Automation integrators sell machine tending to small factories and need a ready-made mobile robot: a self-driving vehicle carrying a six-axis collaborative arm. They add their own gripper and program. It fetches trays from a store, drives to a lathe or test bench, and loads and unloads parts in aisles it shares with people, on dry, level indoor floors.

The vehicle must meet ISO 3691-4 and the arm ISO 10218-1. The arm is also sold alone for stands that have four M8 threads on a 132 mm circle. One person must be able to change the battery without unloading the deck.

The maker is a sheet-metal and machining shop with two fitters for this product and at most €15,000 for tooling.

| Item | Target or limit |
|---|---|
| Volume | 100 a year |
| Load on deck | 300 kg, on a flat area of at least 450 × 500 mm |
| Height of load | 180 mm anywhere on the deck, with the arm turning above it |
| Arm payload | 5 kg, also at full stretch |
| Arm reach | flange pointing down, 700 mm beyond the vehicle's front, 900 to 1,000 mm above the floor |
| Arm repeatability | ±0.05 mm |
| Tool flange | ISO 9409-1-50-4-M6 |
| Speed | 1.5 m/s |
| Stopping distance | 1.5 m, fully laden |
| Vehicle footprint | 650 × 900 mm |
| Turning | on the spot in a 1,100 mm aisle |
| Sills | 5 mm, crossed while rolling |
| Mass without load | 175 kg |
| Running time | 6 h at 320 W average, 48 V |
| Protection | IP20 |
| Factory cost | €20,000 |

**Design reasoning**

**What the loads ask for**

Three cases size the machine. Laden, it moves about 464 kg: 159 kg of its own by my estimate, 300 kg on the deck and 5 kg in the hand. Empty, with the arm stretched forward, it must not tip. And the shoulder must hold 5 kg at full stretch.

**Where the arm stands**

An arm in the middle of the vehicle is best for balance, but it splits the deck and loses 285 mm of reach. At the front it keeps the reach. With links of 430 and 368.5 mm, the flange pointing down at 1,000 mm gets 778 mm past the bumper; from the middle it would get 493 mm, short of the 700 asked.

Bolted straight to the 650 mm deck, the turning shoulder would pass only 61 mm above it. A pedestal raises the foot by 148 mm, so the shoulder barrel clears the deck by 209 mm. The 19 kg battery lies low behind the axle, against the arm's weight.

**Two driven wheels that keep their grip**

Four mecanum wheels would also drive sideways, which nobody asks for, and need two more motors, gearboxes and drives. The cost aim rules them out. Two driven wheels at mid-length turn the vehicle within a 911 mm circle. At the rear casters' line, 290 mm further back, they would need about 1,440 mm.

On a rigid six-wheeled chassis, a dip lifts the tyres off the floor. Sprung drive wheels need 464 × 1.2 / 0.6 = 930 N of constant spring force for laden braking, and that pushes up a tail that has little weight left when the arm is stretched out. So each drive wheel shares a rocker with a rear caster. The pivot lies 185 mm behind the axle and 105 mm ahead of the caster, so the tyre takes a share of whatever the tail carries. A spring adds 270 N to each rocker. The rocker is 8 mm laser-cut steel, and a pin in a slot ends its swing.

I estimate at least 1,100 N on the two tyres together when laden. At a friction of 0.6 they slip at 660 / 464 = 1.4 m/s², so stops are ramped at 1.2 m/s². The bought 750 W servos give 2.4 × 15 × 0.9 = 32 Nm per wheel, or 776 N together: grip is the limit, not the motor. At 1.5 m/s they run at 2,600 of their 3,000 rpm.

The casters are 75 mm. A 100 mm wheel at the same trail would swing within 2 mm of the skirt.

**A frame that carries, a skin that doesn't**

The chassis is laser-cut S235, tabbed, slotted and welded, so the parts locate each other and need little fixturing. Above it lies a 12 mm aluminium top plate on four posts. In steel it would weigh 16 kg more and use up the whole mass margin.

The cabinet frame is 30 × 30 × 2 mm steel tube. Spread evenly, 300 kg puts under 60 MPa on the two deck rails at their rivet-nut holes. The pedestal, a 160 × 5 mm aluminium tube, stands on four legs 100 mm apart along the vehicle. The shoulder's 204 Nm peak loads each with about 1 kN. Tie plates join the pedestal's seat to the cross rail, so the rest of the frame helps.

The skin is sheet steel with rolled corners. It carries neither deck load nor arm load, and stays clear of the pedestal.

**Six joints from two drives**

At the shoulder the payload takes 5 × 9.81 × 0.954 = 47 Nm, and I estimate 81 Nm for the links: 128 Nm. A frameless motor through a 100:1 strain wave gear gives 1.85 × 100 × 0.77 = 142 Nm, and the gear allows an average of 140. Its 2 Nm brake holds 200 Nm at the output.

The elbow carries 26 Nm of payload, and the wrists add at least 13 Nm. That is too much for the small drive's 0.45 × 100 × 0.70 = 31 Nm, so the elbow uses the large one. The base sees no gravity torque on a level floor and shares the large drive too. The wrist joints need about 8 Nm for the payload at most, and use the small one.

Six tailored sizes would save weight. Two sizes mean 300 of each drive a year and two housing patterns, which serves both cost and tooling. Collisions are sensed from motor current, which saves six torque sensors. A 20-bit encoder on each output resolves 0.006 mm at full reach.

Housings, foot and forearm are sand cast in A356 round one core each, then machined; die-casting dies would not fit the tooling budget. Motor cans, shields, caps and flanges are turned from 6061. Gears, bearings, motors, brakes and encoders are bought.

**Joining one module to the next**

A bolted outside flange would widen every joint. Instead a spigot enters a collar, a dowel clocks it, and cone-point set screws wedge it onto the socket's floor. I estimate that the large faces stay shut to 340 Nm, against the gear's 204 Nm peak. A silicone band covers the screws. The upper arm is an 80 mm tube with bonded and pinned ends.

**Stopping among people**

A laser scanner looks out at each end. From 1.5 m/s the ramp takes 1.5² / 2.4 = 0.94 m. A 1.3 m field would leave 0.36 m, or 0.24 s, for response, and nothing for the scanner's measuring error of up to 0.1 m. So the field is set to 1.4 m, though the vehicle stops more often in tight aisles for it. If laden stops measure longer than 1.3 m, the field must grow by as much. An entered field causes a ramped stop under power. A stop button or bumper also drops two contactors in series and closes every brake. The arm works only while the wheels stand still.

**Cables**

The arm's harness runs through the hollow joint shafts and loops from driver board to driver board, with slack in each link for the twist. Software limits the turns. In the cabinet, cables keep out of the battery's way.

**Assembly and service**

Chassis and drives come first, then battery, top plate, frame, controllers, hood and deck. The arm is built up from its foot. Each joint drive is a cartridge, finished on the bench before it enters its housing. The end covers go on last and come off first, which bares scanners, casters and wheel drives. The battery rises through a window in the top plate and leaves by the side door.

**Check against the brief**

- Deck load: met; 300 kg, spread evenly, puts under 60 MPa on rails that yield at 235, and the flat deck is 536 × 567 mm, with three rubber plugs that stand 1 mm proud.
- Load height: met, 209 mm. Pointing back, the pendant socket on the arm's foot would reach 55 mm over the deck's front edge, only 155 mm above it. So the foot stands a quarter turned on its four bolts, with the socket over the cowl; the pedestal's upper dowels and the base joint's zero are turned with it.
- Arm payload: not shown yet. With the payload's centre at the flange I get 128 of 140 Nm, but 81 of that is my estimate for the links. The margin is thin, and heavier links or a long gripper would eat it. So the links must be weighed before release, and lightened if they take over 93 Nm.
- Reach: met, 778 mm at the worst height.
- Repeatability: to be tested.
- Tool flange and foot pattern: met, with four M6 threads on a 50 mm circle and four M8 clearance holes on a 132 mm one.
- Speed: met, 1.5 m/s at 2,600 of the motors' 3,000 rpm.
- Stopping distance: to be tested; about 1.3 m expected.
- Footprint: met, 580 × 792 mm over the bumpers.
- Turning: met, 911 mm with the arm folded back over the deck.
- Sills: to be tested. I expect 6 mm from 0.4 m/s, but only 3.5 mm from rest when empty.
- Mass: likely, but open. The specification is 150 kg and my sum of the parts 159 kg, against a limit of 175. The first machine must be weighed and the specification corrected.
- Running time: to be tested; 48 × 40 / 320 = 6.0 h leaves no reserve. Cells lose capacity with age, so the batteries need more than 40 Ah together; how much more has to be worked out.
- IP20 and both safety standards: to be tested. The scanners' windows lie 190 to 226 mm above the floor, and ISO 3691-4's lying test body is only 200 mm high. If the scan plane passes over it, scanners and ledges must come down.
- Battery change: missed. The deck stays loaded, but one person has to lift 19 kg by about 270 mm at arm's length through the door. That can hurt a back, so the battery must become two of over 20 Ah, from about 9.5 kg each, with protection boards that keep a full one from discharging into an empty one, at the cost of a second board and plug. Side by side in the same bay, each with its own ears, they get cases 138 mm long, where half of the single one has 153. Their size, their leads and how the boards share load and charge have to be worked out. The model that follows doesn't have them yet, and they hold up its release.
- Volume: to be tested, on the first batch with two fitters.
- Factory cost and tooling: not costed. Parts and hours, casting patterns and the tyre's mould must be priced before release. Two drive sizes, two driven wheels, current sensing and sand casting serve them.

The weakest point is balance. With the arm stretched forward and 5 kg in hand, I estimate that 120 Nm still holds the tail down, against about 75 Nm that the shoulder could add. But with the gear's friction the closed brake holds about 2 × 100 / 0.77 = 260 Nm, 132 more than the 128 it carries, so a person leaning on the hand with 120 / 0.954 = 126 N can tip the vehicle. Two steel feet, welded under the chassis's front edge, catch it before it goes over. They hang 8 mm above the ground, enough to pass a 5 mm sill, and touch down 95 mm ahead of where the casters stand, after a tilt of 8 / 95, or 5 degrees. There the weight of 164 × 9.81 = 1,609 N adds 153 Nm, and with its centre taken as 0.5 m up the tilt costs 68. That leaves 120 + 153 - 68 = 205 Nm against the 132 at which the brake slips. Under power the motor is stronger than the brake: at its 204 Nm peak it would hold 204 / 0.77² = 344 Nm against a push, 216 more than the arm's load, and the feet could not be trusted. So with the arm stretched forward the controller must cap the shoulder's motor at the brake's 2 Nm, which still lifts 2 × 100 × 0.77 = 154 Nm against the 128. With the whole weight and the person's push on the feet, I estimate 100 MPa in the floor plate ahead of the gussets. These sums leave out the swing with which the feet land, so the catch must be tested before release.

design.py (build123d, millimetres) builds the pieces and their assembly, and ends with product, the parts list, where each made piece names the folder of its shop programs. Its other words: bodies: what moves as one, the first standing still; joins: how the copies of a body hold; joints: a tree, each at 0 in the pose drawn; stops: copies that meet at the end of a range; couples: gears, screws, belts and cables; rolls: how it runs on the floor; springs: their two ends; cables: drawn only; order: each copy with the way it comes from, and how far; show: about six seconds of the product at work; along: threaded on before the wire is fixed; carries: the load of its use; yearly: how many are made in a year; spec: the ratings, loads, sizes and flows of such a product; drives: what moves each axis; tools: tool points with their payload. Part 1 of 5:

FILE: design.py
"""Mobile manipulator: a differential base, a cabinet, a pedestal and a six-axis 5 kg arm."""

import math
from dataclasses import dataclass
from functools import cache

from build123d import *


# ---------------------------------------------------------------- Sizes: arm
ARM_Y, ARM_Z = -285, 798  # middle of the foot's underside
FOOT_D, FOOT_H, FOOT_RIM = 158, 42, 10
FOOT_CIRCLE = 132  # four M8
BASE_DOWEL = 6  # two on that circle, under the foot and under the pedestal
FOOT_BLOCK = (44, 36)  # width and height of the block at the front
SCALLOP_R, SCALLOP_AT = 32, 89.5
FOOT_SOCKET_Y, FOOT_SOCKET_Z = 75.4, -20  # the socket behind, from the root of the collar
UPPER_ARM, FOREARM, TOOL = 430, 368.5, 107
SHOULDER_ANGLE, ELBOW_ANGLE = 16.3, 119.3  # forward of upright; bend of the elbow
UPPER_D, UPPER_WALL, UPPER_CONE, UPPER_LAP = 80, 3, 18, 30  # wall and lap
UPPER_SEAT, UPPER_PIN, UPPER_PIN_ANGLE = 74.4, 6, 40  # the tube's bored ends, and the two pins that clock each plug
NAME_PLATE = (128, 20, 0.8)
FORE_D, FORE_WALL, FORE_FLARE = 63, 4, 8  # wall
# The elbow's round sections, each from its inner to its outer edge: (along the forearm, along the axis)
ELBOW_ROWS = [((56.5, 0), (-56.5, 0)), ((57.5, -8), (-55, -17)), ((60, -16), (-47, -39)), ((65, -24), (-29, -64)),
              ((73, -30), (2, -85)), ((85, -33.5), (46, -95.5)), ((104, -34.5), (104, -97.5))]
TOOL_BOSS, TOOL_RECESS, TOOL_CIRCLE = 63, 31.5, 50  # ISO 9409-1-50-4-M6
LAMP_Z, LAMP_TOP, LAMP_BUTTON = 64, 77, 46
LAMP_THREAD, LAMP_FLOOR, BEZEL = 20, 5, 2  # the button's M20 x 1, the collar's floor, and the rim that clamps the light ring
RATIO = 100
CAP_SCREW, SHIELD_M, STUD, STANDOFF_THREAD = 12, 2.5, 5, 4.6
CUP_SCREWS, SHIM, SEAL_GRIP = 8, 0.2, 0.2
UPPER_BORE, FORE_BORE = 64, 40
SLIP, MODULE_PLAY = 0.03, 0.08  # taken off a spigot that is pushed or bonded into its bore, and off those between modules
DOWEL_PLAY, DOWEL_TRAVEL = 0.02, 0.6  # of a drive's dowels in the radial slots of housing and flange: across and along
SHIELD_PLAY = 0.06  # of a shield's spigot in its motor can
BAND_STRETCH = 0.021
PILOT = 1.5  # depth of the registers in a drive
SPRING_GAP, AIR_GAP, BOARD, BOARD_POST = 1, 0.5, 1.6, 5
FRONT_LIP, REAR_LIP, BRAKE_SPIGOT = 1, 1.5, 1  # what holds the outer rings of a rotor's bearings
INNER_SEAL, TUBE_BEARING, TUBE_FIT = 3, 4, 0.01  # widths of what runs on a hollow shaft, and what g6 takes off the shaft
FINE_PITCH, NUT_PILOT, NUT_THREAD, NUT_NOTCH = 0.5, 1.5, 3, (3, 1.5)  # of the threads on both shafts; a rotor nut's lengths, and its notches
DRAW = 0.3  # how far a collar screw's seat lies off its axis
COVE_DEPTH = 1.5


@dataclass(frozen=True)
class Joint:
    """One size of arm joint. z runs along its axis from the branch toward the cap, x along the branch."""

    name: str
    end_d: float  # barrel at its output end, branch and band
    crown_d: float
    front: float  # output end
    top: float  # cap's face
    rim: float  # slanted face between housing and cap
    slant: float
    branch: float
    band: float
    collar_d: float
    cap_circle: float
    cap_m: float
    cove: tuple  # in the cap's face: its circle, and the diameter of its section
    wall: float
    rim_bore: float
    o_ring: float
    spigot_d: float
    way_d: float  # cable way through a socket's floor
    dowel: tuple  # diameter, radius
    radial: tuple  # a collar's set screws: thread, length
    screws: int  # in each ring of screws
    flange_d: float
    bolt_circle: float
    gear_m: float
    gear_dowel: float
    pilot_d: float
    race_d: float  # inner ring of the output bearing
    nose: float  # the outer ring's depths: nose, flange
    ring: float
    spline: float  # circular spline's flange
    out_circle: float
    out_m: float
    out_dowel: tuple  # diameter, circle, first angle
    cup_d: float
    cup_circle: float
    cup_m: float
    gear_z: float  # back of the circular spline
    teeth: float  # face width
    can_m: float
    stator_d: float
    rotor_d: float
    carrier_d: float
    stack: float
    bearing: tuple  # bore, outside, width, inner ring's outside
    seal: float  # width of both lip seals
    shaft_bore: float
    tube: tuple  # outside, bore, collar
    nut: tuple  # thread, outside, seat of the encoder ring
    brake: tuple  # outside, depth
    post_circle: float
    post_m: float
    board_d: float
    core: float  # of motor lead and harness, over the insulation: 1.5 and 0.5 mm2
    bundle: tuple  # the circle of the harness's cores in the hollow shaft, and the radius of its sleeve's flare
    notch: float  # the leads' way through shield and boards
    plug: tuple  # of a power plug: pitch, width, mouth from the axis on the shaft's and on the branch's side
    motor_plug: tuple  # its mouth from the board's notch, and its pitch
    lengths: tuple  # of the gear, can, cup, output and brake screws

    pitch = property(lambda j: j.branch + j.band + j.front)  # from one axis to the next branch
    ring_z = property(lambda j: j.nose + j.ring - j.front)  # back of the output bearing
    seat_z = property(lambda j: j.ring_z + j.spline)
    race_z = property(lambda j: -j.front - 1 - PILOT)  # face of the inner ring
    cup_z = property(lambda j: j.ring_z + 1 - PILOT)  # face of the flexspline's boss
    floor_z = property(lambda j: j.gear_z + j.seal + j.bearing[2])  # floor of the motor can
    spring_z = property(lambda j: j.gear_z - PILOT + j.seal + FRONT_LIP)
    bearing_z = property(lambda j: (j.spring_z + SPRING_GAP, j.shield_z + REAR_LIP))  # the floating one and the fixed one
    stack_z = property(lambda j: j.floor_z + 5)
    shield_z = property(lambda j: j.stack_z + j.stack + 5)
    brake_z = property(lambda j: j.bearing_z[1] + j.bearing[2] + BRAKE_SPIGOT)
    encoder_z = property(lambda j: j.brake_z + j.brake[1] + AIR_GAP)
    reader_z = property(lambda j: j.encoder_z + 2 + AIR_GAP)
    output_ring_z = property(lambda j: j.reader_z + BOARD + AIR_GAP)
    board_z = property(lambda j: j.reader_z + BOARD + BOARD_POST)
    rim_plane = property(lambda j: Plane.XY.offset(j.rim).rotated((0, -j.slant, 0)))
    socket = property(lambda j: Plane((j.branch, 0, 0), (0, 0, -1), (1, 0, 0)))  # root of the branch's collar


LARGE = Joint(
    "Large", end_d=113, crown_d=118, front=62, top=78, rim=54, slant=8, branch=66, band=16, collar_d=109, cap_circle=102, cap_m=3, cove=(94, 10),
    wall=5.5, rim_bore=93, o_ring=109, spigot_d=88, way_d=66, dowel=(4, 39), radial=(8, 12), screws=8,
    flange_d=107, bolt_circle=98, gear_m=4, gear_dowel=5, pilot_d=88, race_d=70, nose=6, ring=10, spline=6, out_circle=56, out_m=5, out_dowel=(5, 48, 22.5),
    cup_d=62, cup_circle=30, cup_m=6, gear_z=-10, teeth=10, can_m=3, stator_d=76, rotor_d=46, carrier_d=32, stack=25,
    bearing=(25, 37, 7, 28.8), seal=4, shaft_bore=19.5, tube=(18, 15, 22), nut=(23, 30, 29), brake=(58, 10), post_circle=68, post_m=3,
    board_d=82, core=2.2, bundle=(4.6, 6), notch=9, plug=(5, 14.6, 15, 29), motor_plug=(13, 3.5), lengths=(25, 60, 16, 16, 12))
SMALL = Joint(
    "Small", end_d=77, crown_d=80, front=54, top=56, rim=35, slant=8, branch=45, band=14.5, collar_d=74, cap_circle=67, cap_m=2.5, cove=(64, 8),
    wall=4.5, rim_bore=61, o_ring=72, spigot_d=58, way_d=42, dowel=(3, 25.5), radial=(6, 10), screws=6,
    flange_d=72, bolt_circle=66, gear_m=3, gear_dowel=3, pilot_d=60, race_d=46, nose=4, ring=8, spline=5, out_circle=36, out_m=4, out_dowel=(4, 27, 30),
    cup_d=43, cup_circle=20, cup_m=4, gear_z=-14, teeth=7, can_m=2.5, stator_d=50, rotor_d=30, carrier_d=22, stack=14,
    bearing=(17, 26, 5, 19.9), seal=3, shaft_bore=12.6, tube=(12, 9, 14), nut=(15, 22.4, 21.4), brake=(42, 8), post_circle=49, post_m=2.5,
    board_d=58, core=1.4, bundle=(3.6, 3.5), notch=7, plug=(2, 10.4, 9, 20), motor_plug=(8, 2.5), lengths=(20, 45, 10, 12, 10))
SOCKET_FLOOR = -2  # a socket's floor, from the root of its collar
LEAD_ANGLE, NOTCH_R, GROMMET = 135, 2, 0.8
SHIELD_ANGLE, CAN_ANGLE = 15, 75  # of the first of each one's four screws
FLAT = 0.4  # depth of the flats on a rotor shaft

# ---------------------------------------------------------------- Sizes: vehicle. The front faces -y, the robot's left is +x
HALF_W, HALF_L, CORNER, SKIN = 270, 375, 70, 1.5
SKIRT_Z, LEDGE_Z, PLATE_Z, CABINET_Z, DECK_Z = 25, 176, 235, 247, 650
LEDGE_T, LEDGE_R, PLATE_R, DECK_T = 8, 5, 4, 3
NECK_Y, NECK_R, SIDE_Y = 286, 12, 268  # the wall behind the scanner gap; where the high side ends
LENS_H, LENS_X, LENS_Y, LENS_W = 12, 192, 287, 16
BUMPER_OUT, BUMPER_Z, BUMPER_H, BUMPER_END = (20, 21), 23, 20, 240
WHEEL_D, WHEEL_FACE, ARCH_R = 165, 268, 87
WHEEL_CIRCLES = ((106, 12, 4, 10), (70, 4, 5, 0))  # diameter, screws, thread, first angle
SKIRT_SCREW_X, SKIRT_SCREW_Y, SKIRT_SCREW_Z, SEAM_SCREW = 185, 189, 50, (12, 204)
PLUG_Y, PLUG_Z, PLUG_D = 218, 46, 14
STOP_AT, GUARD_D = (140, 150), 60
BUTTON_X, BUTTON_Z, PORT_Z = (109, 146), 98, 68
SCANNER_Y, SCANNER_Z, SCANNER_WINDOW = 339, 152, (45, 290, 366)
SCANNER_WAY = (28, 228)  # half width and top of the opening behind a scanner
DOOR_Y, DOOR_Z, DOOR_GAP, LOCK_AT = 221, (301, 598), 1.5, (-183, 449)
SLOT_X, SLOT_SIZE, SPEAKER_Z, SPEAKER_R, SPEAKER_RINGS = 99, (22, 152), 400, 57, 6
SLOPE_DROP, COWL_Y = 54, -195
DECK_STOP, DECK_PLUG_Y, DECK_HOLE, DECK_HOLE_D = (205, -236), -133, (94, 255), 12
PEDESTAL_D = 160
STEEL, TAB, PLAY = 5, 30, 0.3  # chassis plate, its tabs and their play in the slots
FLOOR_Z, SHELF_Z, SHELF_T = 32, 100, 6  # top of the floor; underside and thickness of the shelves and caster pads
WALL_X, WALL_TOP, BULKHEAD_Y, BULKHEAD_X, GUSSET_X, SHELF_END, REAR_SHELF_X = 178, 165, 215, 252, 120, 340, 150
TIP_FOOT = (352, 30, 8)  # in line with the front gussets: distance from the middle, diameter, and height above the ground, which passes a 5 mm sill
CASTER_AT, CASTER_D, CASTER_TRAIL, CASTER_BOLTS, CASTER_WELL, CASTER_PAD = (195, 290), 75, 22, 27, 65, 76
CASTER_SHIFT = 4  # a rear caster comes forward as its rocker swings, and its well is so much longer
FRONT_POST, REAR_POST, POST_D = (235, 250), (135, 254), 24
NECK_SCREWS, NECK_FOOT, LEDGE_LUG, LEDGE_LUG_X = (70, 215), 230, (16, 22, 4), 80  # from the middle; a lug's width, reach and thickness
WHEEL_W, TREAD, WHEEL_WEB, WHEEL_RATIO = 44, 8, 10, 15
RIM_RIB, RIM_KEYS = (24, 2), (18, 8, 3)  # under a tyre: the rib's width and height; its holes' number, diameter and depth
ROCKER_X, ROCKER_T, ROCKER_SWING = 196, 8, (-3.5, 2.5)  # a wheel rides 15 mm over the casters, or 10 under them
# The tyres take their share of what the tail carries, so they never jack it up: 560 N empty, 1,270 N with 300 kg on the deck, 470 N with the arm stretched forward with 5 kg.
# There the tail stays down by 120 N m, and the shoulder has 74 to spare; braking empty, the tyres slip at 2.2 m/s2, and the tail would lift at 2.8
PIVOT_Y, PIVOT_Z, PIVOT_D, PIVOT_LUG_X, PIVOT_EAR = 185, 88, 16, 243, 14
LUG_TAB, BULKHEAD_STEP = 160, 58
SPRING_AT, SPRING_WIRE, SPRING_D, SPRING_COILS, SPRING_FREE, SPRING_CAP = (226, 115), 4, 35, 6, 92, 6  # 270 N on each rocker
STOP_PIN_AT, STOP_PIN_D = (-115, 70), 16
BRIDGE_Z, BRIDGE_SCREWS = 151, (62, 77, 92)
MOTOR_SQUARE, MOTOR_LENGTH, MOTOR_CIRCLE = 80, 160, 90
TUBE, TUBE_WALL, RIVET_NUT = 30, 2, (6, 7, 10)  # of an M4 rivet nut: shank, head, length
UPRIGHT_X, UPRIGHT_Y, RAIL_X, LEG_Y = 215, (-185, 285), 130, (-320, -220)
FRAME_FOOT, SEAT_Z, SEAT_T = 4, 560, 10
PEDESTAL_WALL, PEDESTAL_END = 5, 16
WRAP_END, FAN_Z, FAN_SCREWS, FAN_DEPTH = 280, 520, 41.25, 25
DOOR_FLANGE, HINGE_IN, HINGE_BACK = 16, 9, 11.5
HINGE_PLAY, HINGE_SHOULDER = 1, 4  # the door's end play between its bare lugs, and the length of a pin's shoulder
STAY_REACH, STAY_LENGTH = (120, 220), 300  # from the hinge to the stay's ends on wrap and door; its rope between the eyes
HOOD_REACH, HOOD_SCREW_X, HOOD_SCREW_Y = 20.5, 175, -150  # from the wall; along the back and the sides, under the deck
COWL_GAP = 1.5  # round the pedestal
CHARGE_Z, CHARGE_WINDOW, REAR_PORT = 124, (96, 32), (95, 140)
ISOLATOR_AT, ISOLATOR_T = (-UPRIGHT_X, -75, 335), 3  # behind the door
ANTENNA_AT = (-150, 590)
HANDLE_X, HANDLE, LEVER_Z = 90, (130, 46, 20, 8), 190  # the battery's handles: length, height, width, thickness; the top of a wheel brake's lever
PANEL_T, STRIP_T, BRACKET_T, EAR, POWER_POST = 6, 4, 2, 3, 10
POWER_BOARD, POWER_BOARD_AT = (100, 60), (119, 340)  # on the equipment panel: -y, z
POWER_ROW, POWER_STEP = 21, 16  # its terminals: two rows of five
FORE_DROP, AFT_DROP = -165, 230  # where cables pass the top plate

AXLE_Z = WHEEL_D / 2
SHELF_TOP = SHELF_Z + SHELF_T
INNER_W, INNER_L = HALF_W - SKIN, HALF_L - SKIN
ENDS = [Location(), Rot(0, 0, 180)]  # front and rear
SIDES = (1, -1)  # left and right
ACROSS = Plane.YZ  # sketches in (y, z), thick along +x
FACING = Plane.XZ  # sketches in (x, z), thick along -y


# ---------------------------------------------------------------- Features that many pieces share
PITCH = {2.5: 0.45, 3: 0.5, 4: 0.7, 5: 0.8, 6: 1, 8: 1.25, 10: 1.5}
CLEAR = {2.5: 2.9, 3: 3.4, 4: 4.5, 5: 5.5, 6: 6.6, 8: 9, 10: 11}
HEAD = {2.5: 4.5, 3: 5.5, 4: 7, 5: 8.5, 6: 10, 8: 13, 10: 16}
KEY = {2.5: 2, 3: 2.5, 4: 3, 5: 4, 6: 5, 8: 6, 10: 8}
CONE = 0.375  # length of an ISO 4027 point, in diameters
UP, DOWN = (0, 0, 1), (0, 0, -1)


def polar(r, angle, z=0.0):
    return Vector(r * math.cos(math.radians(angle)), r * math.sin(math.radians(angle)), z)


def circle_of(d, count, z, start=0.0):
    """Points evenly spaced on a pitch circle."""
    return [polar(d / 2, start + 360 * k / count, z) for k in range(count)]


def four(x, y, z=0.0, about=(0, 0)):
    return [Vector(about[0] + a * x, about[1] + b * y, z) for b in (-1, 1) for a in (-1, 1)]


def contour(points):
    """The corners of a closed outline, as (u, v, middle of the arc that leads there or None).
    A third number breaks that corner: positive a chamfer, negative a radius."""
    out = []
    for k, (u, v, *size) in enumerate(points):
        if not size or not size[0]:
            out.append((u, v, None))
            continue
        here = Vector(u, v)
        a, b = ((Vector(*points[n % len(points)][:2]) - here).normalized() for n in (k - 1, k + 1))
        half = math.radians(a.get_angle(b)) / 2
        leg = size[0] if size[0] > 0 else -size[0] / math.tan(half)
        middle = here + (a + b).normalized() * (-size[0] * (1 / math.sin(half) - 1))
        start, end = here + a * leg, here + b * leg
        out += [(start.X, start.Y, None), (end.X, end.Y, (middle.X, middle.Y) if size[0] < 0 else None)]
    return out


def outline(points, plane=Plane.XY):
    """A sketch of one closed outline."""
    corners = contour(points)
    with BuildSketch(plane) as sketch:
        with BuildLine():
            for (u0, v0, _), (u, v, middle) in zip(corners[-1:] + corners, corners):
                if middle:
                    ThreePointArc((u0, v0), middle, (u, v))
                elif math.hypot(u - u0, v - v0) > 1e-6:
                    Line((u0, v0), (u, v))
        make_face()
    return sketch.sketch


def folded(path, t, r):
    """The section of a sheet: one face follows the path, the metal lies to its left, and each corner has the inside radius r."""
    points = [Vector(*p) for p in path]
    ways = [(b - a).normalized() for a, b in zip(points, points[1:])]
    near, far = [], []
    for p, a, b in zip(points, ways[:1] + ways, ways + ways[-1:]):
        q, left = p + Vector(-a.Y - b.Y, a.X + b.X) * (t / (1 + a.dot(b))), a.cross(b).Z
        bend = abs(left) > 1e-6
        near.append((p.X, p.Y, -(r + t * (left > 0)) * bend))
        far.append((q.X, q.Y, -(r + t * (left < 0)) * bend))
    return near + far[::-1]


def slab(points, plane, t, mode=Mode.ADD):
    """Extrudes an outline along its plane's normal."""
    extrude(outline(points, plane), amount=t, dir=plane.z_dir, mode=mode)


def rectangle(u0, u1, v0, v1, r=0):
    return [(u0, v0, -r), (u1, v0, -r), (u1, v1, -r), (u0, v1, -r)]


def block(x0, x1, y0, y1, z0, z1, r=0, mode=Mode.ADD):
    slab(rectangle(min(x0, x1), max(x0, x1), min(y0, y1), max(y0, y1), r), Plane.XY.offset(z0), z1 - z0, mode)


def pierce(centres, d, plane, t):
    """Round holes, cut through a sheet."""
    add([Solid.make_cylinder(d / 2, t + 2, Plane(plane.from_local_coords((*c, -1)), z_dir=plane.z_dir)) for c in centres], mode=Mode.SUBTRACT)


def radii(profile):
    return [(d / 2, *rest) for d, *rest in profile]


def turn(profile, plane=Plane.XY, mode=Mode.ADD):
    """Revolves a profile of (diameter, height, corner) about the plane's normal."""
    section = outline(radii(profile), Plane(plane.origin, plane.x_dir, -plane.y_dir))
    revolve(section, Axis(plane.origin, plane.z_dir), mode=mode)


def sleeve(bore, d, z0, z1, edge=0):
    """The profile of a plain ring, or with no bore a disc."""
    return [(bore, z0), (d, z0, edge), (d, z1, edge), (bore, z1)]


def turned(profile, holes=()):
    with BuildPart() as piece:
        turn(profile)
        drill(holes)
    return piece.part


@dataclass(frozen=True)
class Drilling:
    """A hole from a point on a face. depth is at the full diameter; a blind one ends in the drill's point."""

    at: Vector
    along: Vector
    d: float
    depth: float
    tap: float = 0
    thread: float = 0
    fine: float = 0  # pitch, where it isn't the coarse one
    sink: float = 0
    spot: tuple = ()  # counterbore: diameter, depth
    ream: bool = False
    blind: bool = False

    pitch = property(lambda h: h.fine or PITCH[h.tap])

    def moved(self, plane):
        return Drilling(**{**vars(self), "at": plane.from_local_coords(self.at), "along": plane.from_local_coords(self.along) - plane.origin})


def plain(at, along, d, depth, **more):
    return Drilling(Vector(at), Vector(along).normalized(), d, depth, **more)


def clear(at, along, m, depth, sunk=None, spot=0):
    """A clearance hole, countersunk with the head so far under the face, or counterbored so deep."""
    return plain(at, along, CLEAR[m], depth, sink=0 if sunk is None else 2.24 * m + 2 * sunk, spot=(math.ceil(HEAD[m] + 0.4), spot) if spot else ())


def tapped(at, along, m, depth, through=False, fine=0):
    pitch = fine or PITCH[m]
    return plain(at, along, round(m - pitch + 0.001, 2 if m <= 3 else 1), depth if through else depth + 2 * pitch, tap=m, thread=depth, fine=fine, blind=not through)


def reamed(at, along, d, depth, blind=True):
    return plain(at, along, d, depth, ream=True, blind=blind)


def drill(holes):
    """Cuts holes from the piece in work. Threads are plain, at their major diameter."""
    cutters = []
    for h in holes:
        side = [(h.d, -0.6)]
        if h.tap:
            side = [(h.tap, -0.6), (h.tap, h.thread), (h.d, h.thread)] if h.blind else [(h.tap, -0.6)]
        elif h.sink:
            side = [(h.sink, -0.6), (h.sink, 0), (h.d, (h.sink - h.d) / 2)]
        elif h.spot:
            side = [(h.spot[0], -0.6), h.spot, (h.d, h.spot[1])]
        end = [(h.d, h.depth), (0, h.depth + 0.3 * h.d)] if h.blind else [(side[-1][0], h.depth + 0.1), (0, h.depth + 0.1)]
        section = Face(Wire.make_polygon([(d / 2, 0, z) for d, z in [(0, -0.6), *side, *end]]))
        cutters.append(Solid.revolve(section, 360, Axis.Z).moved(Plane(h.at, z_dir=h.along).location))
    if cutters:
        add(cutters, mode=Mode.SUBTRACT)


def seats(holes, frames=(Location(),), lift=0.0):
    """Where the screws of these holes lie, in each frame: on the face, in the counterbore or in the countersink."""
    def depth(h):
        m = next((m for m, d in CLEAR.items() if d == h.d), 0)
        return h.spot[1] if h.spot else (h.sink - 2.24 * m) / 2 if h.sink else -lift
    return [frame * Plane(h.at + h.along * depth(h), z_dir=-h.along).location for frame in frames for h in holes]


def threads(holes):
    """The tapped holes of a bought unit."""
    return [{"male": False, "d": h.tap, "pitch": h.pitch, "from": list(h.at), "to": list(h.at + h.along * h.thread)} for h in holes if h.tap]


@cache
def make_screw(kind, m, length):
    """A socket screw: ISO4762 cap, ISO10642 countersunk, ISO7380 button or ISO4027 cone-point set screw."""
    tip = [(0, -length), (m, -length, CONE * m if kind == "ISO4027" else min(0.12 * m, 0.6))]
    head, top, key = {
        "ISO4762": ([(m, 0), (HEAD[m], 0), (HEAD[m], m, 0.1 * m)], m, KEY[m]),
        "ISO10642": ([(m, -0.62 * m), (2.24 * m, 0)], 0, 0.62 * m),
        "ISO7380": ([(m, 0), (1.9 * m, 0), (1.9 * m, 0.08 * m), (1.5 * m, 0.36 * m), (0.8 * m, 0.55 * m)], 0.55 * m, 0.62 * m),
        "ISO4027": ([(m, 0)], 0, 0.5 * m),
    }[kind]
    with BuildPart() as screw:
        turn([*tip, *head, (0, top)])
        with BuildSketch(Plane.XY.offset(top)):
            RegularPolygon(key / 2, 6, major_radius=False)
        extrude(amount=-0.45 * m, mode=Mode.SUBTRACT)
    return screw.part


@cache
def make_dowel(d, length):
    return turned(sleeve(0, d, 0, length, d / 10))


@cache
def make_standoff(m, length):
    """A hexagonal brass standoff with a stud below and a thread above."""
    with BuildPart() as standoff:
        with BuildSketch():
            RegularPolygon(HEAD[m] / 2, 6, major_radius=False)
        extrude(amount=length)
        turn(sleeve(0, m, -STUD, 0))
        turn(sleeve(0, m, length - STANDOFF_THREAD, length), mode=Mode.SUBTRACT)
    return standoff.part


# ---------------------------------------------------------------- Arm: the interface between two modules
# A spigot enters a collar and is clocked by a dowel. Cone-point set screws, which a band covers, bear on the near flanks of its seats and wedge it onto the socket's floor:
# with 20 and 8 kN, so that the faces stay shut to 340 and 100 N m. Heights run from the root of the collar.
def collar_holes(j):
    wall = (j.collar_d - j.spigot_d) / 2
    ring = [tapped(p, (-p.X, -p.Y, 0), j.radial[0], wall + 0.5, True) for p in circle_of(j.collar_d, j.screws, (j.band - 1) / 2, 180 / j.screws)]
    return [*ring, reamed((j.dowel[1], 0, SOCKET_FLOOR), DOWN, j.dowel[0] + 0.02, j.dowel[0] + 0.5)]


def spigot_holes(j):
    m = j.radial[0]
    ring = [plain(p, (-p.X, -p.Y, 0), 2.5, m / 2, sink=m + 2 * DRAW, blind=True) for p in circle_of(j.spigot_d, j.screws, (j.band - 1) / 2 + DRAW, 180 / j.screws)]
    return [*ring, reamed((j.dowel[1], 0, SOCKET_FLOOR), UP, j.dowel[0] - 0.02, j.dowel[0] + 1.5)]


def dowel_slots(middles, d):
    """Middles, width and depth. The slots lie radially: a pilot alone centres the two pieces, and the flanks take the torque"""
    return middles, d + DOWEL_PLAY, d + 1


def cut_slots(slots, along):
    """Cuts them from the piece in work."""
    middles, width, depth = slots
    with BuildSketch(mode=Mode.PRIVATE) as slot:
        SlotOverall(width + DOWEL_TRAVEL, width)
    for p in middles:
        extrude(Plane(p, (p.X, p.Y, 0), along) * slot.sketch, depth, mode=Mode.SUBTRACT)


def collar_screws(j, frames):
    """The base of each one's cone is level with the spigot."""
    m, length = j.radial
    return seats(collar_holes(j)[:-1], frames, length - CONE * m - (j.collar_d - j.spigot_d) / 2)


def collar_profile(j):
    """From the root of the collar, over its mouth, to the socket's floor."""
    return [(j.collar_d, 0), (j.collar_d, j.band - 1, 0.3), (j.spigot_d, j.band - 1, 0.3), (j.spigot_d, SOCKET_FLOOR)]


def band_profile(j):
    """Its bore is drawn as it is before it is stretched on"""
    return sleeve(round(j.collar_d * (1 - BAND_STRETCH), 1), j.end_d, 0, j.band - 0.4)


def make_band(j):
    return turned(band_profile(j))


# ---------------------------------------------------------------- Arm: housings and caps
def barrel(j, z0, z1):
    """The crowned outside of a housing between two heights."""
    with BuildSketch(Plane.XZ) as section:
        with BuildLine():
            crown = ThreePointArc((j.end_d / 2, -j.front), (j.crown_d / 2, 0.25 * j.front), (j.crown_d / 2 - 1.1, j.top - 8))
            Polyline(crown @ 1, ((crown @ 1).X, j.top), (0, j.top), (0, z0 - 1), (j.end_d / 2 - 0.1, z0 - 1), crown @ 0)
        make_face()
        with Locations((0, z0)):
            Rectangle(j.crown_d, z1 - z0, align=Align.MIN, mode=Mode.INTERSECT)
    return section.sketch


def housing_room(j, stock=0.0, prints=0.0):
    """The cored room of a housing. stock is left on what is machined; prints carry the core."""
    inside, ledge = j.crown_d - 2 * j.wall - 0.6, j.seat_z + 14
    neck = j.rim - j.rim_bore / 4 * math.tan(math.radians(j.slant)) - 12
    step = (inside - j.rim_bore) / 2
    floor = -j.dowel[0] - 5
    with BuildPart() as room:
        turn([(0, -j.branch), (j.end_d - 2 * j.wall, -j.branch), (j.end_d - 2 * j.wall, floor, -4), (j.way_d, floor), (j.way_d, SOCKET_FLOOR + stock),
              (j.spigot_d - 2 * stock, SOCKET_FLOOR + stock), (j.spigot_d - 2 * stock, j.band + prints), (0, j.band + prints)], j.socket)
        with Locations((0, 0, ledge)):
            Box(2 * (j.branch + floor), 200, 100, align=(Align.CENTER, Align.CENTER, Align.MAX), mode=Mode.SUBTRACT)
        turn([(0, -j.front - prints - 1), (j.flange_d + 0.5 - 2 * stock, -j.front - prints - 1), (j.flange_d + 0.5 - 2 * stock, j.seat_z - stock),
              (j.pilot_d - 2 * stock, j.seat_z - stock), (j.pilot_d - 2 * stock, ledge - 1 - 16 * stock / (inside - j.pilot_d)), (inside, ledge + 7), (inside, neck - step),
              (j.rim_bore, neck), (j.rim_bore, j.top + prints), (0, j.top + prints)])
    return room.part


def cap_points(j):
    """Where the three cap screws cross the slanted face."""
    return [p + Vector(0, 0, p.X * math.tan(math.radians(j.slant))) for p in circle_of(j.cap_circle, 3, j.rim)]


def gear_dowel_points(j):
    """Two dowels take the torque from the circular spline into the housing"""
    return circle_of(j.bolt_circle, 2, j.seat_z, 2 * 360 / j.screws)


def housing_slots(j):
    return dowel_slots(gear_dowel_points(j), j.gear_dowel)


def housing_holes(j):
    return {
        "gear": [tapped(p, UP, j.gear_m, 2.25 * j.gear_m + 1.5) for p in circle_of(j.bolt_circle, j.screws, j.seat_z, 180 / j.screws)],
        "cap": [tapped(p, DOWN, j.cap_m, 8) for p in cap_points(j)],
        "collar": [h.moved(j.socket) for h in collar_holes(j)],
    }


def make_housing(j):
    with BuildPart() as housing:
        revolve(barrel(j, -j.front, j.top - 8), Axis.Z)
        split(bisect_by=j.rim_plane, keep=Keep.BOTTOM)
        turn([(0, -j.branch), (j.end_d - 1, -j.branch), (j.end_d, 0), *collar_profile(j), (0, SOCKET_FLOOR)], j.socket)
        add(housing_room(j), mode=Mode.SUBTRACT)
        drill(sum(housing_holes(j).values(), []))
        cut_slots(housing_slots(j), UP)
    return housing.part


def rim_d(j):
    return j.crown_d - 1


def cap_profile(j):
    """A flat face with a round edge; the skirt is cut to the slant afterwards."""
    low, ceiling = j.rim - 0.08 * j.crown_d, j.top - 2.5
    return [(0, j.top), (rim_d(j), j.top, -0.05 * j.crown_d), (rim_d(j), low), (j.rim_bore, low), (j.rim_bore, ceiling, -2), (0, ceiling)]


def cap_holes(j, top):
    return [clear((p.X, p.Y, top), DOWN, j.cap_m, top - p.Z + 1, spot=round(top - p.Z - 5.5, 1)) for p in cap_points(j)]


def cut_slant(j):
    """The slanted face of a cap with its O-ring groove."""
    split(bisect_by=j.rim_plane, keep=Keep.TOP)
    turn(sleeve(j.o_ring - 0.5, j.o_ring + 3.5, -1, 1.2), j.rim_plane, Mode.SUBTRACT)


def make_cap(j):
    with BuildPart() as cap:
        turn(cap_profile(j))
        with Locations((0, 0, j.top - COVE_DEPTH + j.cove[1] / 2)):
            Torus(j.cove[0] / 2, j.cove[1] / 2, mode=Mode.SUBTRACT)
        cut_slant(j)
        drill(cap_holes(j, j.top))
    return cap.part


def make_o_ring(j):
    with BuildPart() as ring:
        Torus(j.o_ring / 2 + 0.75, 0.75)
    return ring.part


def lamp_thread():
    return tapped((0, 0, LAMP_Z), DOWN, LAMP_THREAD, LAMP_FLOOR, True, 1)


def lamp_collar_profile(j=SMALL):
    low, core = j.rim - 0.08 * j.crown_d, lamp_thread().d
    return [(core, LAMP_Z), (rim_d(j) - 4 - 2 * SLIP, LAMP_Z, 0.3), (rim_d(j) - 4 - 2 * SLIP, LAMP_Z - 3), (rim_d(j), LAMP_Z - 3), (rim_d(j), low),
            (j.rim_bore, low), (j.rim_bore, LAMP_Z - LAMP_FLOOR, -2), (core, LAMP_Z - LAMP_FLOOR)]


def make_lamp_collar():
    with BuildPart() as collar:
        turn(lamp_collar_profile())
        cut_slant(SMALL)
        drill([*cap_holes(SMALL, LAMP_Z), lamp_thread()])
    return collar.part


def light_ring_profile(j=SMALL):
    """It covers the collar's screws, and lifts off once the button is unscrewed."""
    d, seat = j.crown_d, LAMP_TOP - BEZEL
    return [(LAMP_BUTTON + 4, LAMP_TOP), (d - 22, LAMP_TOP), (d, LAMP_TOP - 6, -4), (d, LAMP_Z - 3), (rim_d(j) - 4, LAMP_Z - 3), (rim_d(j) - 4, LAMP_Z + 3),
            (LAMP_BUTTON, LAMP_TOP - 5), (LAMP_BUTTON, seat), (LAMP_BUTTON + 4, seat)]


def make_light_ring():
    return turned(light_ring_profile())


def make_pause_button():
    """A flat push button on a ring of LEDs. It screws into the collar, and its rim clamps the light ring."""
    rim, body, seat, end = LAMP_BUTTON + 3.8, LAMP_BUTTON - 0.2, LAMP_TOP - BEZEL, LAMP_Z - LAMP_FLOOR - 1
    return turned([(0, end), (LAMP_THREAD, end, 0.5), (LAMP_THREAD, LAMP_Z + 2), (body, LAMP_Z + 2), (body, seat), (rim, seat), (rim, LAMP_TOP, 0.5), (LAMP_BUTTON + 1, LAMP_TOP),
                   (LAMP_BUTTON + 1, LAMP_TOP - 1), (LAMP_BUTTON, LAMP_TOP - 1), (LAMP_BUTTON, LAMP_TOP + 0.5, 0.5), (0, LAMP_TOP + 0.5)])


# ---------------------------------------------------------------- Arm: foot, links and flanges
def base_dowel_holes(z, fit, depth=BASE_DOWEL + 1.5, blind=True):
    return [reamed(p, UP, BASE_DOWEL + fit, depth, blind) for p in circle_of(FOOT_CIRCLE, 2, z)]


def foot_holes():
    bolts = [clear(p, DOWN, 8, FOOT_RIM, spot=1.5) for p in circle_of(FOOT_CIRCLE, 4, FOOT_RIM - FOOT_H, 45)]
    return {"bolts": bolts, "dowels": base_dowel_holes(-FOOT_H, 0.02), "collar": collar_holes(LARGE), "socket": [tapped((0, FOOT_SOCKET_Y, FOOT_SOCKET_Z), (0, -1, 0), 16, 17, True, 1.5)]}


def foot_body(stock=0.0):
    """The cast foot: a cone with four scallops, a block at the front and a pad for the socket behind."""
    j, rim, (width, height) = LARGE, FOOT_RIM - FOOT_H, FOOT_BLOCK
    with BuildPart() as body:
        turn([(0, -FOOT_H - stock), (FOOT_D, -FOOT_H - stock), (FOOT_D - 0.5, rim), (FOOT_D - 8, rim), (j.end_d + 0.4, -4), (j.end_d, 0), (0, 0)])
        for angle in range(45, 360, 90):
            turn([(0, rim), (2 * SCALLOP_R - 1, rim), (2 * SCALLOP_R + 1, 1), (0, 1)], Plane(polar(SCALLOP_AT, angle)), Mode.SUBTRACT)
        for way, wide in ((-1, width), (1, 34)):
            with BuildSketch(Plane.XY.offset(-FOOT_H + 1)):
                with Locations((0, way * (FOOT_D / 2 - 17.5))):
                    RectangleRounded(wide, 28, 2)
            extrude(amount=height - 1, taper=1.2)
    return body.part


def foot_room(stock=0.0, prints=0.0):
    """The cored room of the foot"""
    j, under = LARGE, -FOOT_H - stock - prints - 1
    with BuildPart() as room:
        turn([(0, under), (104, under), (104, -FOOT_H + 12), (96, -12, -4), (j.way_d, -11), (j.way_d, SOCKET_FLOOR + stock), (j.spigot_d - 2 * stock, SOCKET_FLOOR + stock),
              (j.spigot_d - 2 * stock, j.band + prints), (0, j.band + prints)])
        block(-15, 15, -68, -30, under, -14, 5)
        block(-11, 11, 30, 60, under, -11, 5)
    return room.part


def make_foot():
    with BuildPart() as foot:
        add(foot_body())
        turn([*collar_profile(LARGE)[:3], (LARGE.spigot_d, 0)])
        add(foot_room(), mode=Mode.SUBTRACT)
        drill(sum(foot_holes().values(), []))
    return foot.part


def make_service_socket():
    """A sealed socket for the teach pendant, with its cap on. z points out of the foot."""
    with BuildPart() as socket:
        turn([(0, -14), (16, -14), (16, 0), (23, 0), (23, 5), (26, 5), (26, 40, 1), (30, 40), (30, 57, 2), (17, 57), (17, 70, 1.5), (0, 70)])
        with BuildSketch(Plane.XY.offset(30)):
            RegularPolygon(14.5, 6, major_radius=False)
        extrude(amount=8)
    return socket.part


def upper_end_profile(j=LARGE):
    neck, plug = j.band + UPPER_CONE, UPPER_SEAT - 2 * SLIP
    return [(UPPER_BORE, SOCKET_FLOOR, 0.5), (j.spigot_d - MODULE_PLAY, SOCKET_FLOOR, 1), (j.spigot_d - MODULE_PLAY, j.band), (j.end_d, j.band), (j.end_d - 4, j.band + 6, -5),
            (UPPER_D + 4, neck - 4, -6), (UPPER_D, neck), (plug, neck), (plug, neck + UPPER_LAP, 0.8), (UPPER_BORE + 4, neck + UPPER_LAP), (UPPER_BORE + 4, j.band + 4), (UPPER_BORE, j.band + 2)]


def upper_pin_holes(d, z, fit, depth):
    """On the side toward the base they keep shoulder and elbow parallel, and back the bond up"""
    return [reamed(polar(d / 2, side * UPPER_PIN_ANGLE, z), -polar(1, side * UPPER_PIN_ANGLE), UPPER_PIN + fit, depth, False) for side in SIDES]


def upper_end_pin_holes():
    return upper_pin_holes(UPPER_SEAT, LARGE.band + UPPER_CONE + UPPER_LAP / 2, -0.02, 4)


def make_upper_arm_end():
    return turned(upper_end_profile(), spigot_holes(LARGE) + upper_end_pin_holes())


UPPER_TUBE = UPPER_ARM - 2 * (LARGE.branch + LARGE.band + UPPER_CONE)


def upper_tube_profile():
    bore, depth = UPPER_D - 2 * UPPER_WALL, UPPER_LAP + 1
    return [(UPPER_SEAT, 0, 0.4), (UPPER_D, 0), (UPPER_D, UPPER_TUBE), (UPPER_SEAT, UPPER_TUBE, 0.4), (UPPER_SEAT, UPPER_TUBE - depth), (bore, UPPER_TUBE - depth - 1), (bore, depth + 1), (UPPER_SEAT, depth)]


def upper_tube_holes():
    return [h for z in (UPPER_LAP / 2, UPPER_TUBE - UPPER_LAP / 2) for h in upper_pin_holes(UPPER_D, z, 0.02, UPPER_WALL + 0.5)]


def make_upper_arm_tube():
    return turned(upper_tube_profile(), upper_tube_holes())


def make_name_plate():
    """Blank, on the outer side of the upper arm."""
    length, width, t = NAME_PLATE
    with BuildPart() as plate:
        turn(sleeve(UPPER_D, UPPER_D + 2 * t, 0, UPPER_TUBE))
        slab(rectangle(-width / 2, width / 2, (UPPER_TUBE - length) / 2, (UPPER_TUBE + length) / 2, 4), ACROSS.offset(-UPPER_D), UPPER_D, Mode.INTERSECT)
    return plate.part


FORE_AXIS = -LARGE.branch  # the tube's axis, from the root of the elbow's collar
FORE_END = Plane((FOREARM - SMALL.branch, 0, FORE_AXIS), UP, (-1, 0, 0))  # root of the wrist's collar


def elbow(wall=0.0):
    """The elbow's outside, or with a wall its room, lofted through round sections."""
    sections = []
    for inner, outer in ELBOW_ROWS:
        a, b = Vector(inner[0], 0, inner[1]), Vector(outer[0], 0, outer[1])
        across = (a - b).normalized()
        sections.append(Face(Wire.make_circle((a - b).length / 2 - wall, Plane((a + b) / 2, across, across.cross(Vector(0, 1, 0))))))
    with BuildPart() as bend:
        loft(sections)
    return bend.part


def forearm_body():
    j, start = SMALL, FORE_END.origin.X - ELBOW_ROWS[-1][0][0]
    spigot = j.spigot_d - MODULE_PLAY
    with BuildPart() as body:
        add(elbow())
        turn([(0, SOCKET_FLOOR), (spigot, SOCKET_FLOOR, 0.5), (spigot, j.band), (j.end_d, j.band), (j.end_d - 1, j.band + 2), (FORE_D, j.band + FORE_FLARE, -8), (FORE_D, start), (0, start)], FORE_END)
    return body.part


def forearm_room(stock=0.0, prints=0.0):
    """The cored room of the forearm."""
    j, start, bore = LARGE, FORE_END.origin.X - ELBOW_ROWS[-1][0][0], FORE_D - 2 * FORE_WALL
    with BuildPart() as room:
        add(elbow(FORE_WALL))
        turn(sleeve(0, 140, -11, 1), mode=Mode.SUBTRACT)
        turn([(0, -13), (j.way_d, -13), (j.way_d, SOCKET_FLOOR + stock), (j.spigot_d - 2 * stock, SOCKET_FLOOR + stock), (j.spigot_d - 2 * stock, j.band + prints), (0, j.band + prints)])
        turn([(0, -5 - prints), (FORE_BORE, -5 - prints), (FORE_BORE, SMALL.band), (bore, SMALL.band + 14), (bore, start), (0, start)], FORE_END)
    return room.part


def forearm_holes():
    return {"collar": collar_holes(LARGE), "spigot": [h.moved(FORE_END) for h in spigot_holes(SMALL)]}


def make_forearm():
    with BuildPart() as forearm:
        add(forearm_body())
        turn([*collar_profile(LARGE)[:3], (LARGE.spigot_d, 0)])
        add(forearm_room(), mode=Mode.SUBTRACT)
        drill(sum(forearm_holes().values(), []))
    return forearm.part


def output_flange_profile(j):
    back, race = j.band - 1, j.band - 1 - PILOT
    return [(j.tube[1] + 7, SOCKET_FLOOR, 1), (j.spigot_d - MODULE_PLAY, SOCKET_FLOOR, 1), (j.spigot_d - MODULE_PLAY, back, 0.3), (j.race_d + 0.02, back, 0.3), (j.race_d + 0.02, race),
            (j.tube[2] + 1, race), (j.tube[2] + 1, race - 2), (j.tube[1] + 2, race - 2), (j.tube[1] + 2, race - 6), (j.tube[1] + 7, race - 8.5)]


def output_screws(j):
    deep = j.band - PILOT + 1
    return [clear(p, UP, j.out_m, deep, spot=deep - 1.5 * j.out_m) for p in circle_of(j.out_circle, j.screws, SOCKET_FLOOR)]


def output_dowel_holes(j):
    """Two dowels take the torque from the bearing's inner ring into the flange"""
    d, circle, start = j.out_dowel
    return [reamed(p, UP, d - 0.02, d + 1) for p in circle_of(circle, 2, j.race_z, start)]


def flange_slots(j):
    d, circle, start = j.out_dowel
    return dowel_slots(circle_of(circle, 2, j.band - 1 - PILOT, start), d)


def make_output_flange(j):
    with BuildPart() as flange:
        turn(output_flange_profile(j))
        drill(output_screws(j) + spigot_holes(j))
        cut_slots(flange_slots(j), DOWN)
    return flange.part


def make_cable_bush(j):
    """It keeps the harness off the edges of the flange"""
    race = j.band - 1 - PILOT
    return turned([(j.tube[1], race - 6.5, -2), (j.tube[1] + 4, race - 8.5), (j.tube[1] + 6.94, race - 8.5), (j.tube[1] + 1.94, race - 6), (j.tube[1] + 1.94, race - 2), (j.tube[1], race - 2)])


TOOL_FACE = SMALL.front + SMALL.band - TOOL
TOOL_MODULE = (TOOL_FACE + 15, TOOL_FACE + 19)


def tool_flange_profile(j=SMALL):
    """The face is ISO 9409-1-50-4-M6."""
    return [(0, TOOL_FACE + 6), (TOOL_RECESS, TOOL_FACE + 6), (TOOL_RECESS, TOOL_FACE, 0.5), (TOOL_BOSS, TOOL_FACE, 0.5), (TOOL_BOSS, TOOL_FACE + 7), (j.end_d, TOOL_FACE + 7, 1.5),
            (j.end_d, 0), *collar_profile(j), (j.way_d, SOCKET_FLOOR), (j.way_d, TOOL_MODULE[0]), (0, TOOL_MODULE[0])]


def tool_flange_holes():
    face = [tapped(p, UP, 6, 9) for p in circle_of(TOOL_CIRCLE, 4, TOOL_FACE, 45)] + [reamed((TOOL_CIRCLE / 2, 0, TOOL_FACE), UP, 6, 7)]
    socket = [tapped((0, SMALL.end_d / 2, -13), (0, -1, 0), 8, 18.5, True, 1)]  # M8 x 1 tool socket
    return {"face": face, "collar": collar_holes(SMALL), "socket": socket}


def make_tool_flange():
    return turned(tool_flange_profile(), sum(tool_flange_holes().values(), []))


def make_tool_module():
    """It lies on the floor of the flange"""
    return turned(sleeve(0, SMALL.way_d - 2, *TOOL_MODULE, 0.5))


def make_tool_socket():
    return turned([(0, -16), (8, -16), (8, 0), (11, 0), (11, 2, 0.4), (8, 2), (8, 5), (5.5, 5), (5.5, 0), (0, 0)])


# ---------------------------------------------------------------- Arm: the drive cartridge
def drive_screws(j):
    """Thread and length of a drive's socket screws."""
    gear, can, cup, output, brake = j.lengths
    return {"gear": (j.gear_m, gear), "can": (j.can_m, can), "cup": (j.cup_m, cup), "output": (j.out_m, output), "shield": (SHIELD_M, j.bearing[2] + 7),
            "brake": (j.post_m, brake), "cap": (j.cap_m, CAP_SCREW), "board": (j.post_m, 5)}


def race(j, gap):
    """The track of the crossed rollers, from the output side backward."""
    mid, half = j.ring_z - j.ring / 2, 0.35 * j.ring
    return [(j.race_d + 2 * gap, mid - half), (j.race_d + 2 * gap + 2 * half, mid), (j.race_d + 2 * gap, mid + half)]


def gear_screws(j):
    return [clear(p, UP, j.gear_m, j.ring + j.spline) for p in circle_of(j.bolt_circle, j.screws, j.nose - j.front, 180 / j.screws)]


def output_seal_d(j):
    return j.race_d + 2 * j.seal + 2


def make_output_outer_ring(j):
    front, nose = -j.front, j.bolt_circle - HEAD[j.gear_m] - 2
    return turned([(output_seal_d(j), front), (nose, front, 0.5), (nose, front + j.nose), (j.flange_d, front + j.nose, 0.3), (j.flange_d, j.ring_z, 0.3), (j.pilot_d, j.ring_z), (j.pilot_d, j.ring_z + PILOT, 0.3),
                   (j.race_d + 0.1, j.ring_z + PILOT), *race(j, 0.05)[::-1], (j.race_d + 0.1, front + j.seal), (output_seal_d(j), front + j.seal)], gear_screws(j))


def inner_ring_holes(j):
    front = [tapped(p, UP, j.out_m, 2 * j.out_m + 1.5) for p in circle_of(j.out_circle, j.screws, j.race_z)]
    return front + [tapped(p, DOWN, j.cup_m, 2 * j.cup_m) for p in circle_of(j.cup_circle, CUP_SCREWS, j.cup_z - SHIM)] + output_dowel_holes(j)


def make_output_inner_ring(j):
    """A ground recess in its back centres the flexspline."""
    back, floor = j.ring_z + 1, j.cup_z - SHIM
    return turned([(j.tube[0], j.race_z, 0.3), (j.race_d, j.race_z, 0.5), *race(j, 0), (j.race_d, back, 0.3), (cup_boss(j), back, 0.3), (cup_boss(j), floor), (j.tube[0], floor)], inner_ring_holes(j))


def make_output_seal(j):
    d, z = output_seal_d(j) + SEAL_GRIP, -j.front
    return turned([(j.race_d, z), (d, z, 0.3), (d, z + j.seal), (d - 2, z + j.seal), (d - 2, z + 1), (j.race_d + 2, z + 1), (j.race_d + 2, z + j.seal - 1), (j.race_d, z + j.seal - 1)])


def can_points(j, z, start):
    """Four places in the middle of the motor can's wall."""
    return circle_of((j.pilot_d + j.stator_d) / 2 - 0.3, 4, z, start)


def can_screws(j, z, along, depth):
    """They pass shield and can from behind, so that the gear is meshed first and the motor brings the wave generator in last."""
    return [clear(p, along, j.can_m, depth) for p in can_points(j, z, CAN_ANGLE)]


def circular_spline_holes(j):
    return [tapped(p, DOWN, j.can_m, 7.5) for p in can_points(j, j.gear_z, CAN_ANGLE)]


def spline_dowel_holes(j):
    return [reamed(p, DOWN, j.gear_dowel - 0.02, j.spline, False) for p in gear_dowel_points(j)]


def make_circular_spline(j):
    body, back = j.pilot_d - SLIP, j.gear_z - PILOT
    return turned([(j.cup_d + 4, j.ring_z + PILOT), (j.pilot_d + 0.02, j.ring_z + PILOT), (j.pilot_d + 0.02, j.ring_z), (j.flange_d, j.ring_z, 0.3), (j.flange_d, j.seat_z, 1), (body, j.seat_z), (body, j.gear_z, 0.5),
                   (j.cup_d + 4, j.gear_z), (j.cup_d + 4, back), (j.cup_d + 0.4, back), (j.cup_d + 0.4, back - j.teeth - 1), (j.cup_d + 4, back - j.teeth - 3)], gear_screws(j) + circular_spline_holes(j) + spline_dowel_holes(j))


def cup_boss(j):
    return j.cup_circle + HEAD[j.cup_m] + 1


def cup_screws(j):
    return [clear(p, DOWN, j.cup_m, j.cup_m) for p in circle_of(j.cup_circle, CUP_SCREWS, j.cup_z + j.cup_m)]

def make_friction_shim(j):
    """Under the cup's hub it trebles what the screws carry: 750 and 220 N m."""
    return turned(sleeve(j.tube[0] + 0.5, cup_boss(j) - 0.2, j.cup_z - SHIM, j.cup_z), [clear(p, DOWN, j.cup_m, SHIM) for p in circle_of(j.cup_circle, CUP_SCREWS, j.cup_z)])


def make_flexspline(j):
    z, web, end, boss, bore = j.cup_z, j.ring_z + 2, j.gear_z - PILOT - 0.8, cup_boss(j) - 0.02, j.tube[0] + 0.5
    return turned([(bore, z), (boss, z, 0.2), (boss, web), (j.cup_d, web, -2), (j.cup_d, end), (j.cup_d - 1.6, end), (j.cup_d - 1.6, web + 0.8, -1.2),
                   (boss, web + 0.8), (boss, z + j.cup_m), (bore, z + j.cup_m)], cup_screws(j))


def generator_z(j):
    """Front and back of the wave generator."""
    back = j.gear_z - PILOT - 1.5
    return back - j.teeth + 1, back


def flat_in_bore(j, z0, z1):
    """Fills a bore on the rotor shaft up to the shaft's flat."""
    block(shaft_flats(j)[0] + 0.02, j.nut[0] / 2 + 0.5, -3.5, 3.5, z0, z1)


def make_wave_generator(j):
    """Its bore has a flat, and a nut clamps it against the rotor shaft's shoulder."""
    front, back = generator_z(j)
    with BuildPart() as generator:
        turn([(j.nut[0], front, 0.3), (j.cup_d - 1.8, front, 0.5), (j.cup_d - 1.8, back, 0.5), (j.nut[0], back, 0.3)])
        flat_in_bore(j, front + 0.5, back - 1)
    return generator.part


NUT_SEAT = NUT_PILOT + NUT_THREAD  # heights on a rotor nut, from the face that clamps
NUT_LENGTH, SHAFT_THREAD = NUT_SEAT + TUBE_BEARING, NUT_THREAD + FINE_PITCH


def nut_faces(j):
    """Where the front nut bears on the wave generator, and the rear one on the brake's hub."""
    return generator_z(j)[0], j.encoder_z - NUT_SEAT


def nut_seat_d(j):
    return j.tube[0] + 6


def rotor_nut_profile(j, minor=0.0):
    """A plain pilot centres it. minor: how much narrower the thread is bored."""
    (bore, d, step), seat = j.nut, nut_seat_d(j)
    core = [(bore - minor, NUT_SEAT), (bore - minor, NUT_PILOT), (bore, NUT_PILOT)] if minor else [(bore, NUT_SEAT)]
    return [(bore, 0, 0.2), (d, 0, 0.3), (d, NUT_SEAT), (step - SLIP, NUT_SEAT), (step - SLIP, NUT_LENGTH, 0.3), (seat, NUT_LENGTH, 0.3), (seat, NUT_SEAT), *core]


def make_rotor_nut(j):
    """One on each end of the rotor shaft, set with thread locker. The front one carries the inner seal; the rear one the tube's bearing and the motor's encoder ring."""
    width, depth = NUT_NOTCH
    with BuildPart() as nut:
        turn(rotor_nut_profile(j))
        with BuildSketch(Plane.XY.offset(NUT_LENGTH)):
            for angle in (0, 90):
                Rectangle(j.nut[1], width, rotation=angle)
        extrude(amount=-depth, mode=Mode.SUBTRACT)
    return nut.part


def make_inner_seal(j):
    """It runs on the hollow shaft, and keeps the gear's grease out of the rotor's bore."""
    bore, d, back = j.tube[0] - TUBE_FIT, nut_seat_d(j) + SEAL_GRIP, nut_faces(j)[0] - NUT_SEAT
    z = back - INNER_SEAL
    return turned([(bore + 1.2, z), (bore + 1.2, back - 1), (d - 1.4, back - 1), (d - 1.4, z), (d, z), (d, back, 0.3), (bore, back), (bore, z)])


def tube_bearing(j):
    """It carries the hollow shaft right under the output encoder's ring, pressed into the rear nut and free to slide on the shaft: bore, outside, width, inner ring's outside."""
    return j.tube[0], nut_seat_d(j) + 0.01, TUBE_BEARING, j.tube[0] + 1.8


def shaft_seal_d(j):
    return j.bearing[0] + 2 * j.seal


def make_shaft_seal(j):
    bore, d, z = j.bearing[0], shaft_seal_d(j) + SEAL_GRIP, j.gear_z - PILOT
    return turned([(bore + 2, z), (bore + 2, z + j.seal - 1), (d - 2, z + j.seal - 1), (d - 2, z), (d, z), (d, z + j.seal, 0.3), (bore, z + j.seal), (bore, z)])


def motor_can_profile(j):
    (_, outside, _, ring), face, back = j.bearing, j.gear_z - PILOT, j.shield_z + 2
    seat = outside + 0.01  # H7: the front bearing floats
    return [(shaft_seal_d(j), face, 0.4), (j.cup_d + 4 - SLIP, face, 0.3), (j.cup_d + 4 - SLIP, j.gear_z), (j.pilot_d - 0.6, j.gear_z, 0.3), (j.pilot_d - 0.6, back, 0.3), (j.stator_d, back, 0.4), (j.stator_d, j.stack_z),
            (j.stator_d - 4.5, j.stack_z), (j.stator_d - 4.5, j.floor_z), (seat, j.floor_z, 0.4), (seat, j.spring_z), (ring + 1.7, j.spring_z), (ring + 1.7, face + j.seal), (shaft_seal_d(j), face + j.seal)]


def motor_can_holes(j):
    """The long holes are drilled from both ends."""
    back = j.shield_z + 2
    half = (back - j.gear_z) / 2 + 0.5
    return {"front": can_screws(j, j.gear_z, UP, half), "back": can_screws(j, back, DOWN, half) + [tapped(p, DOWN, SHIELD_M, 7.5) for p in can_points(j, back, SHIELD_ANGLE)]}


def make_motor_can(j):
    return turned(motor_can_profile(j), sum(motor_can_holes(j).values(), []))


def make_stator(j):
    z0, z1, bore, coil = j.stack_z, j.stack_z + j.stack, j.rotor_d + 1, j.stator_d - 6
    return turned([(bore, z0), (bore + 2, z0), (bore + 2, z0 - 4, -2), (coil, z0 - 4, -2), (coil, z0), (j.stator_d - 0.04, z0, 0.3), (j.stator_d - 0.04, z1, 0.3),
                   (coil, z1), (coil, z1 + 4, -2), (bore + 2, z1 + 4, -2), (bore + 2, z1), (bore, z1)])


def make_rotor(j):
    return turned(sleeve(j.carrier_d, j.rotor_d, j.stack_z, j.stack_z + j.stack, 0.3))


def journals(j):
    """The ground seats of the bearings, k5; the seal runs on the first: diameter, from, to."""
    (bore, _, width, _), (front, rear) = j.bearing, j.bearing_z
    return [(bore + 0.01, generator_z(j)[1], front + width), (bore + 0.01, rear, rear + width - 0.3)]
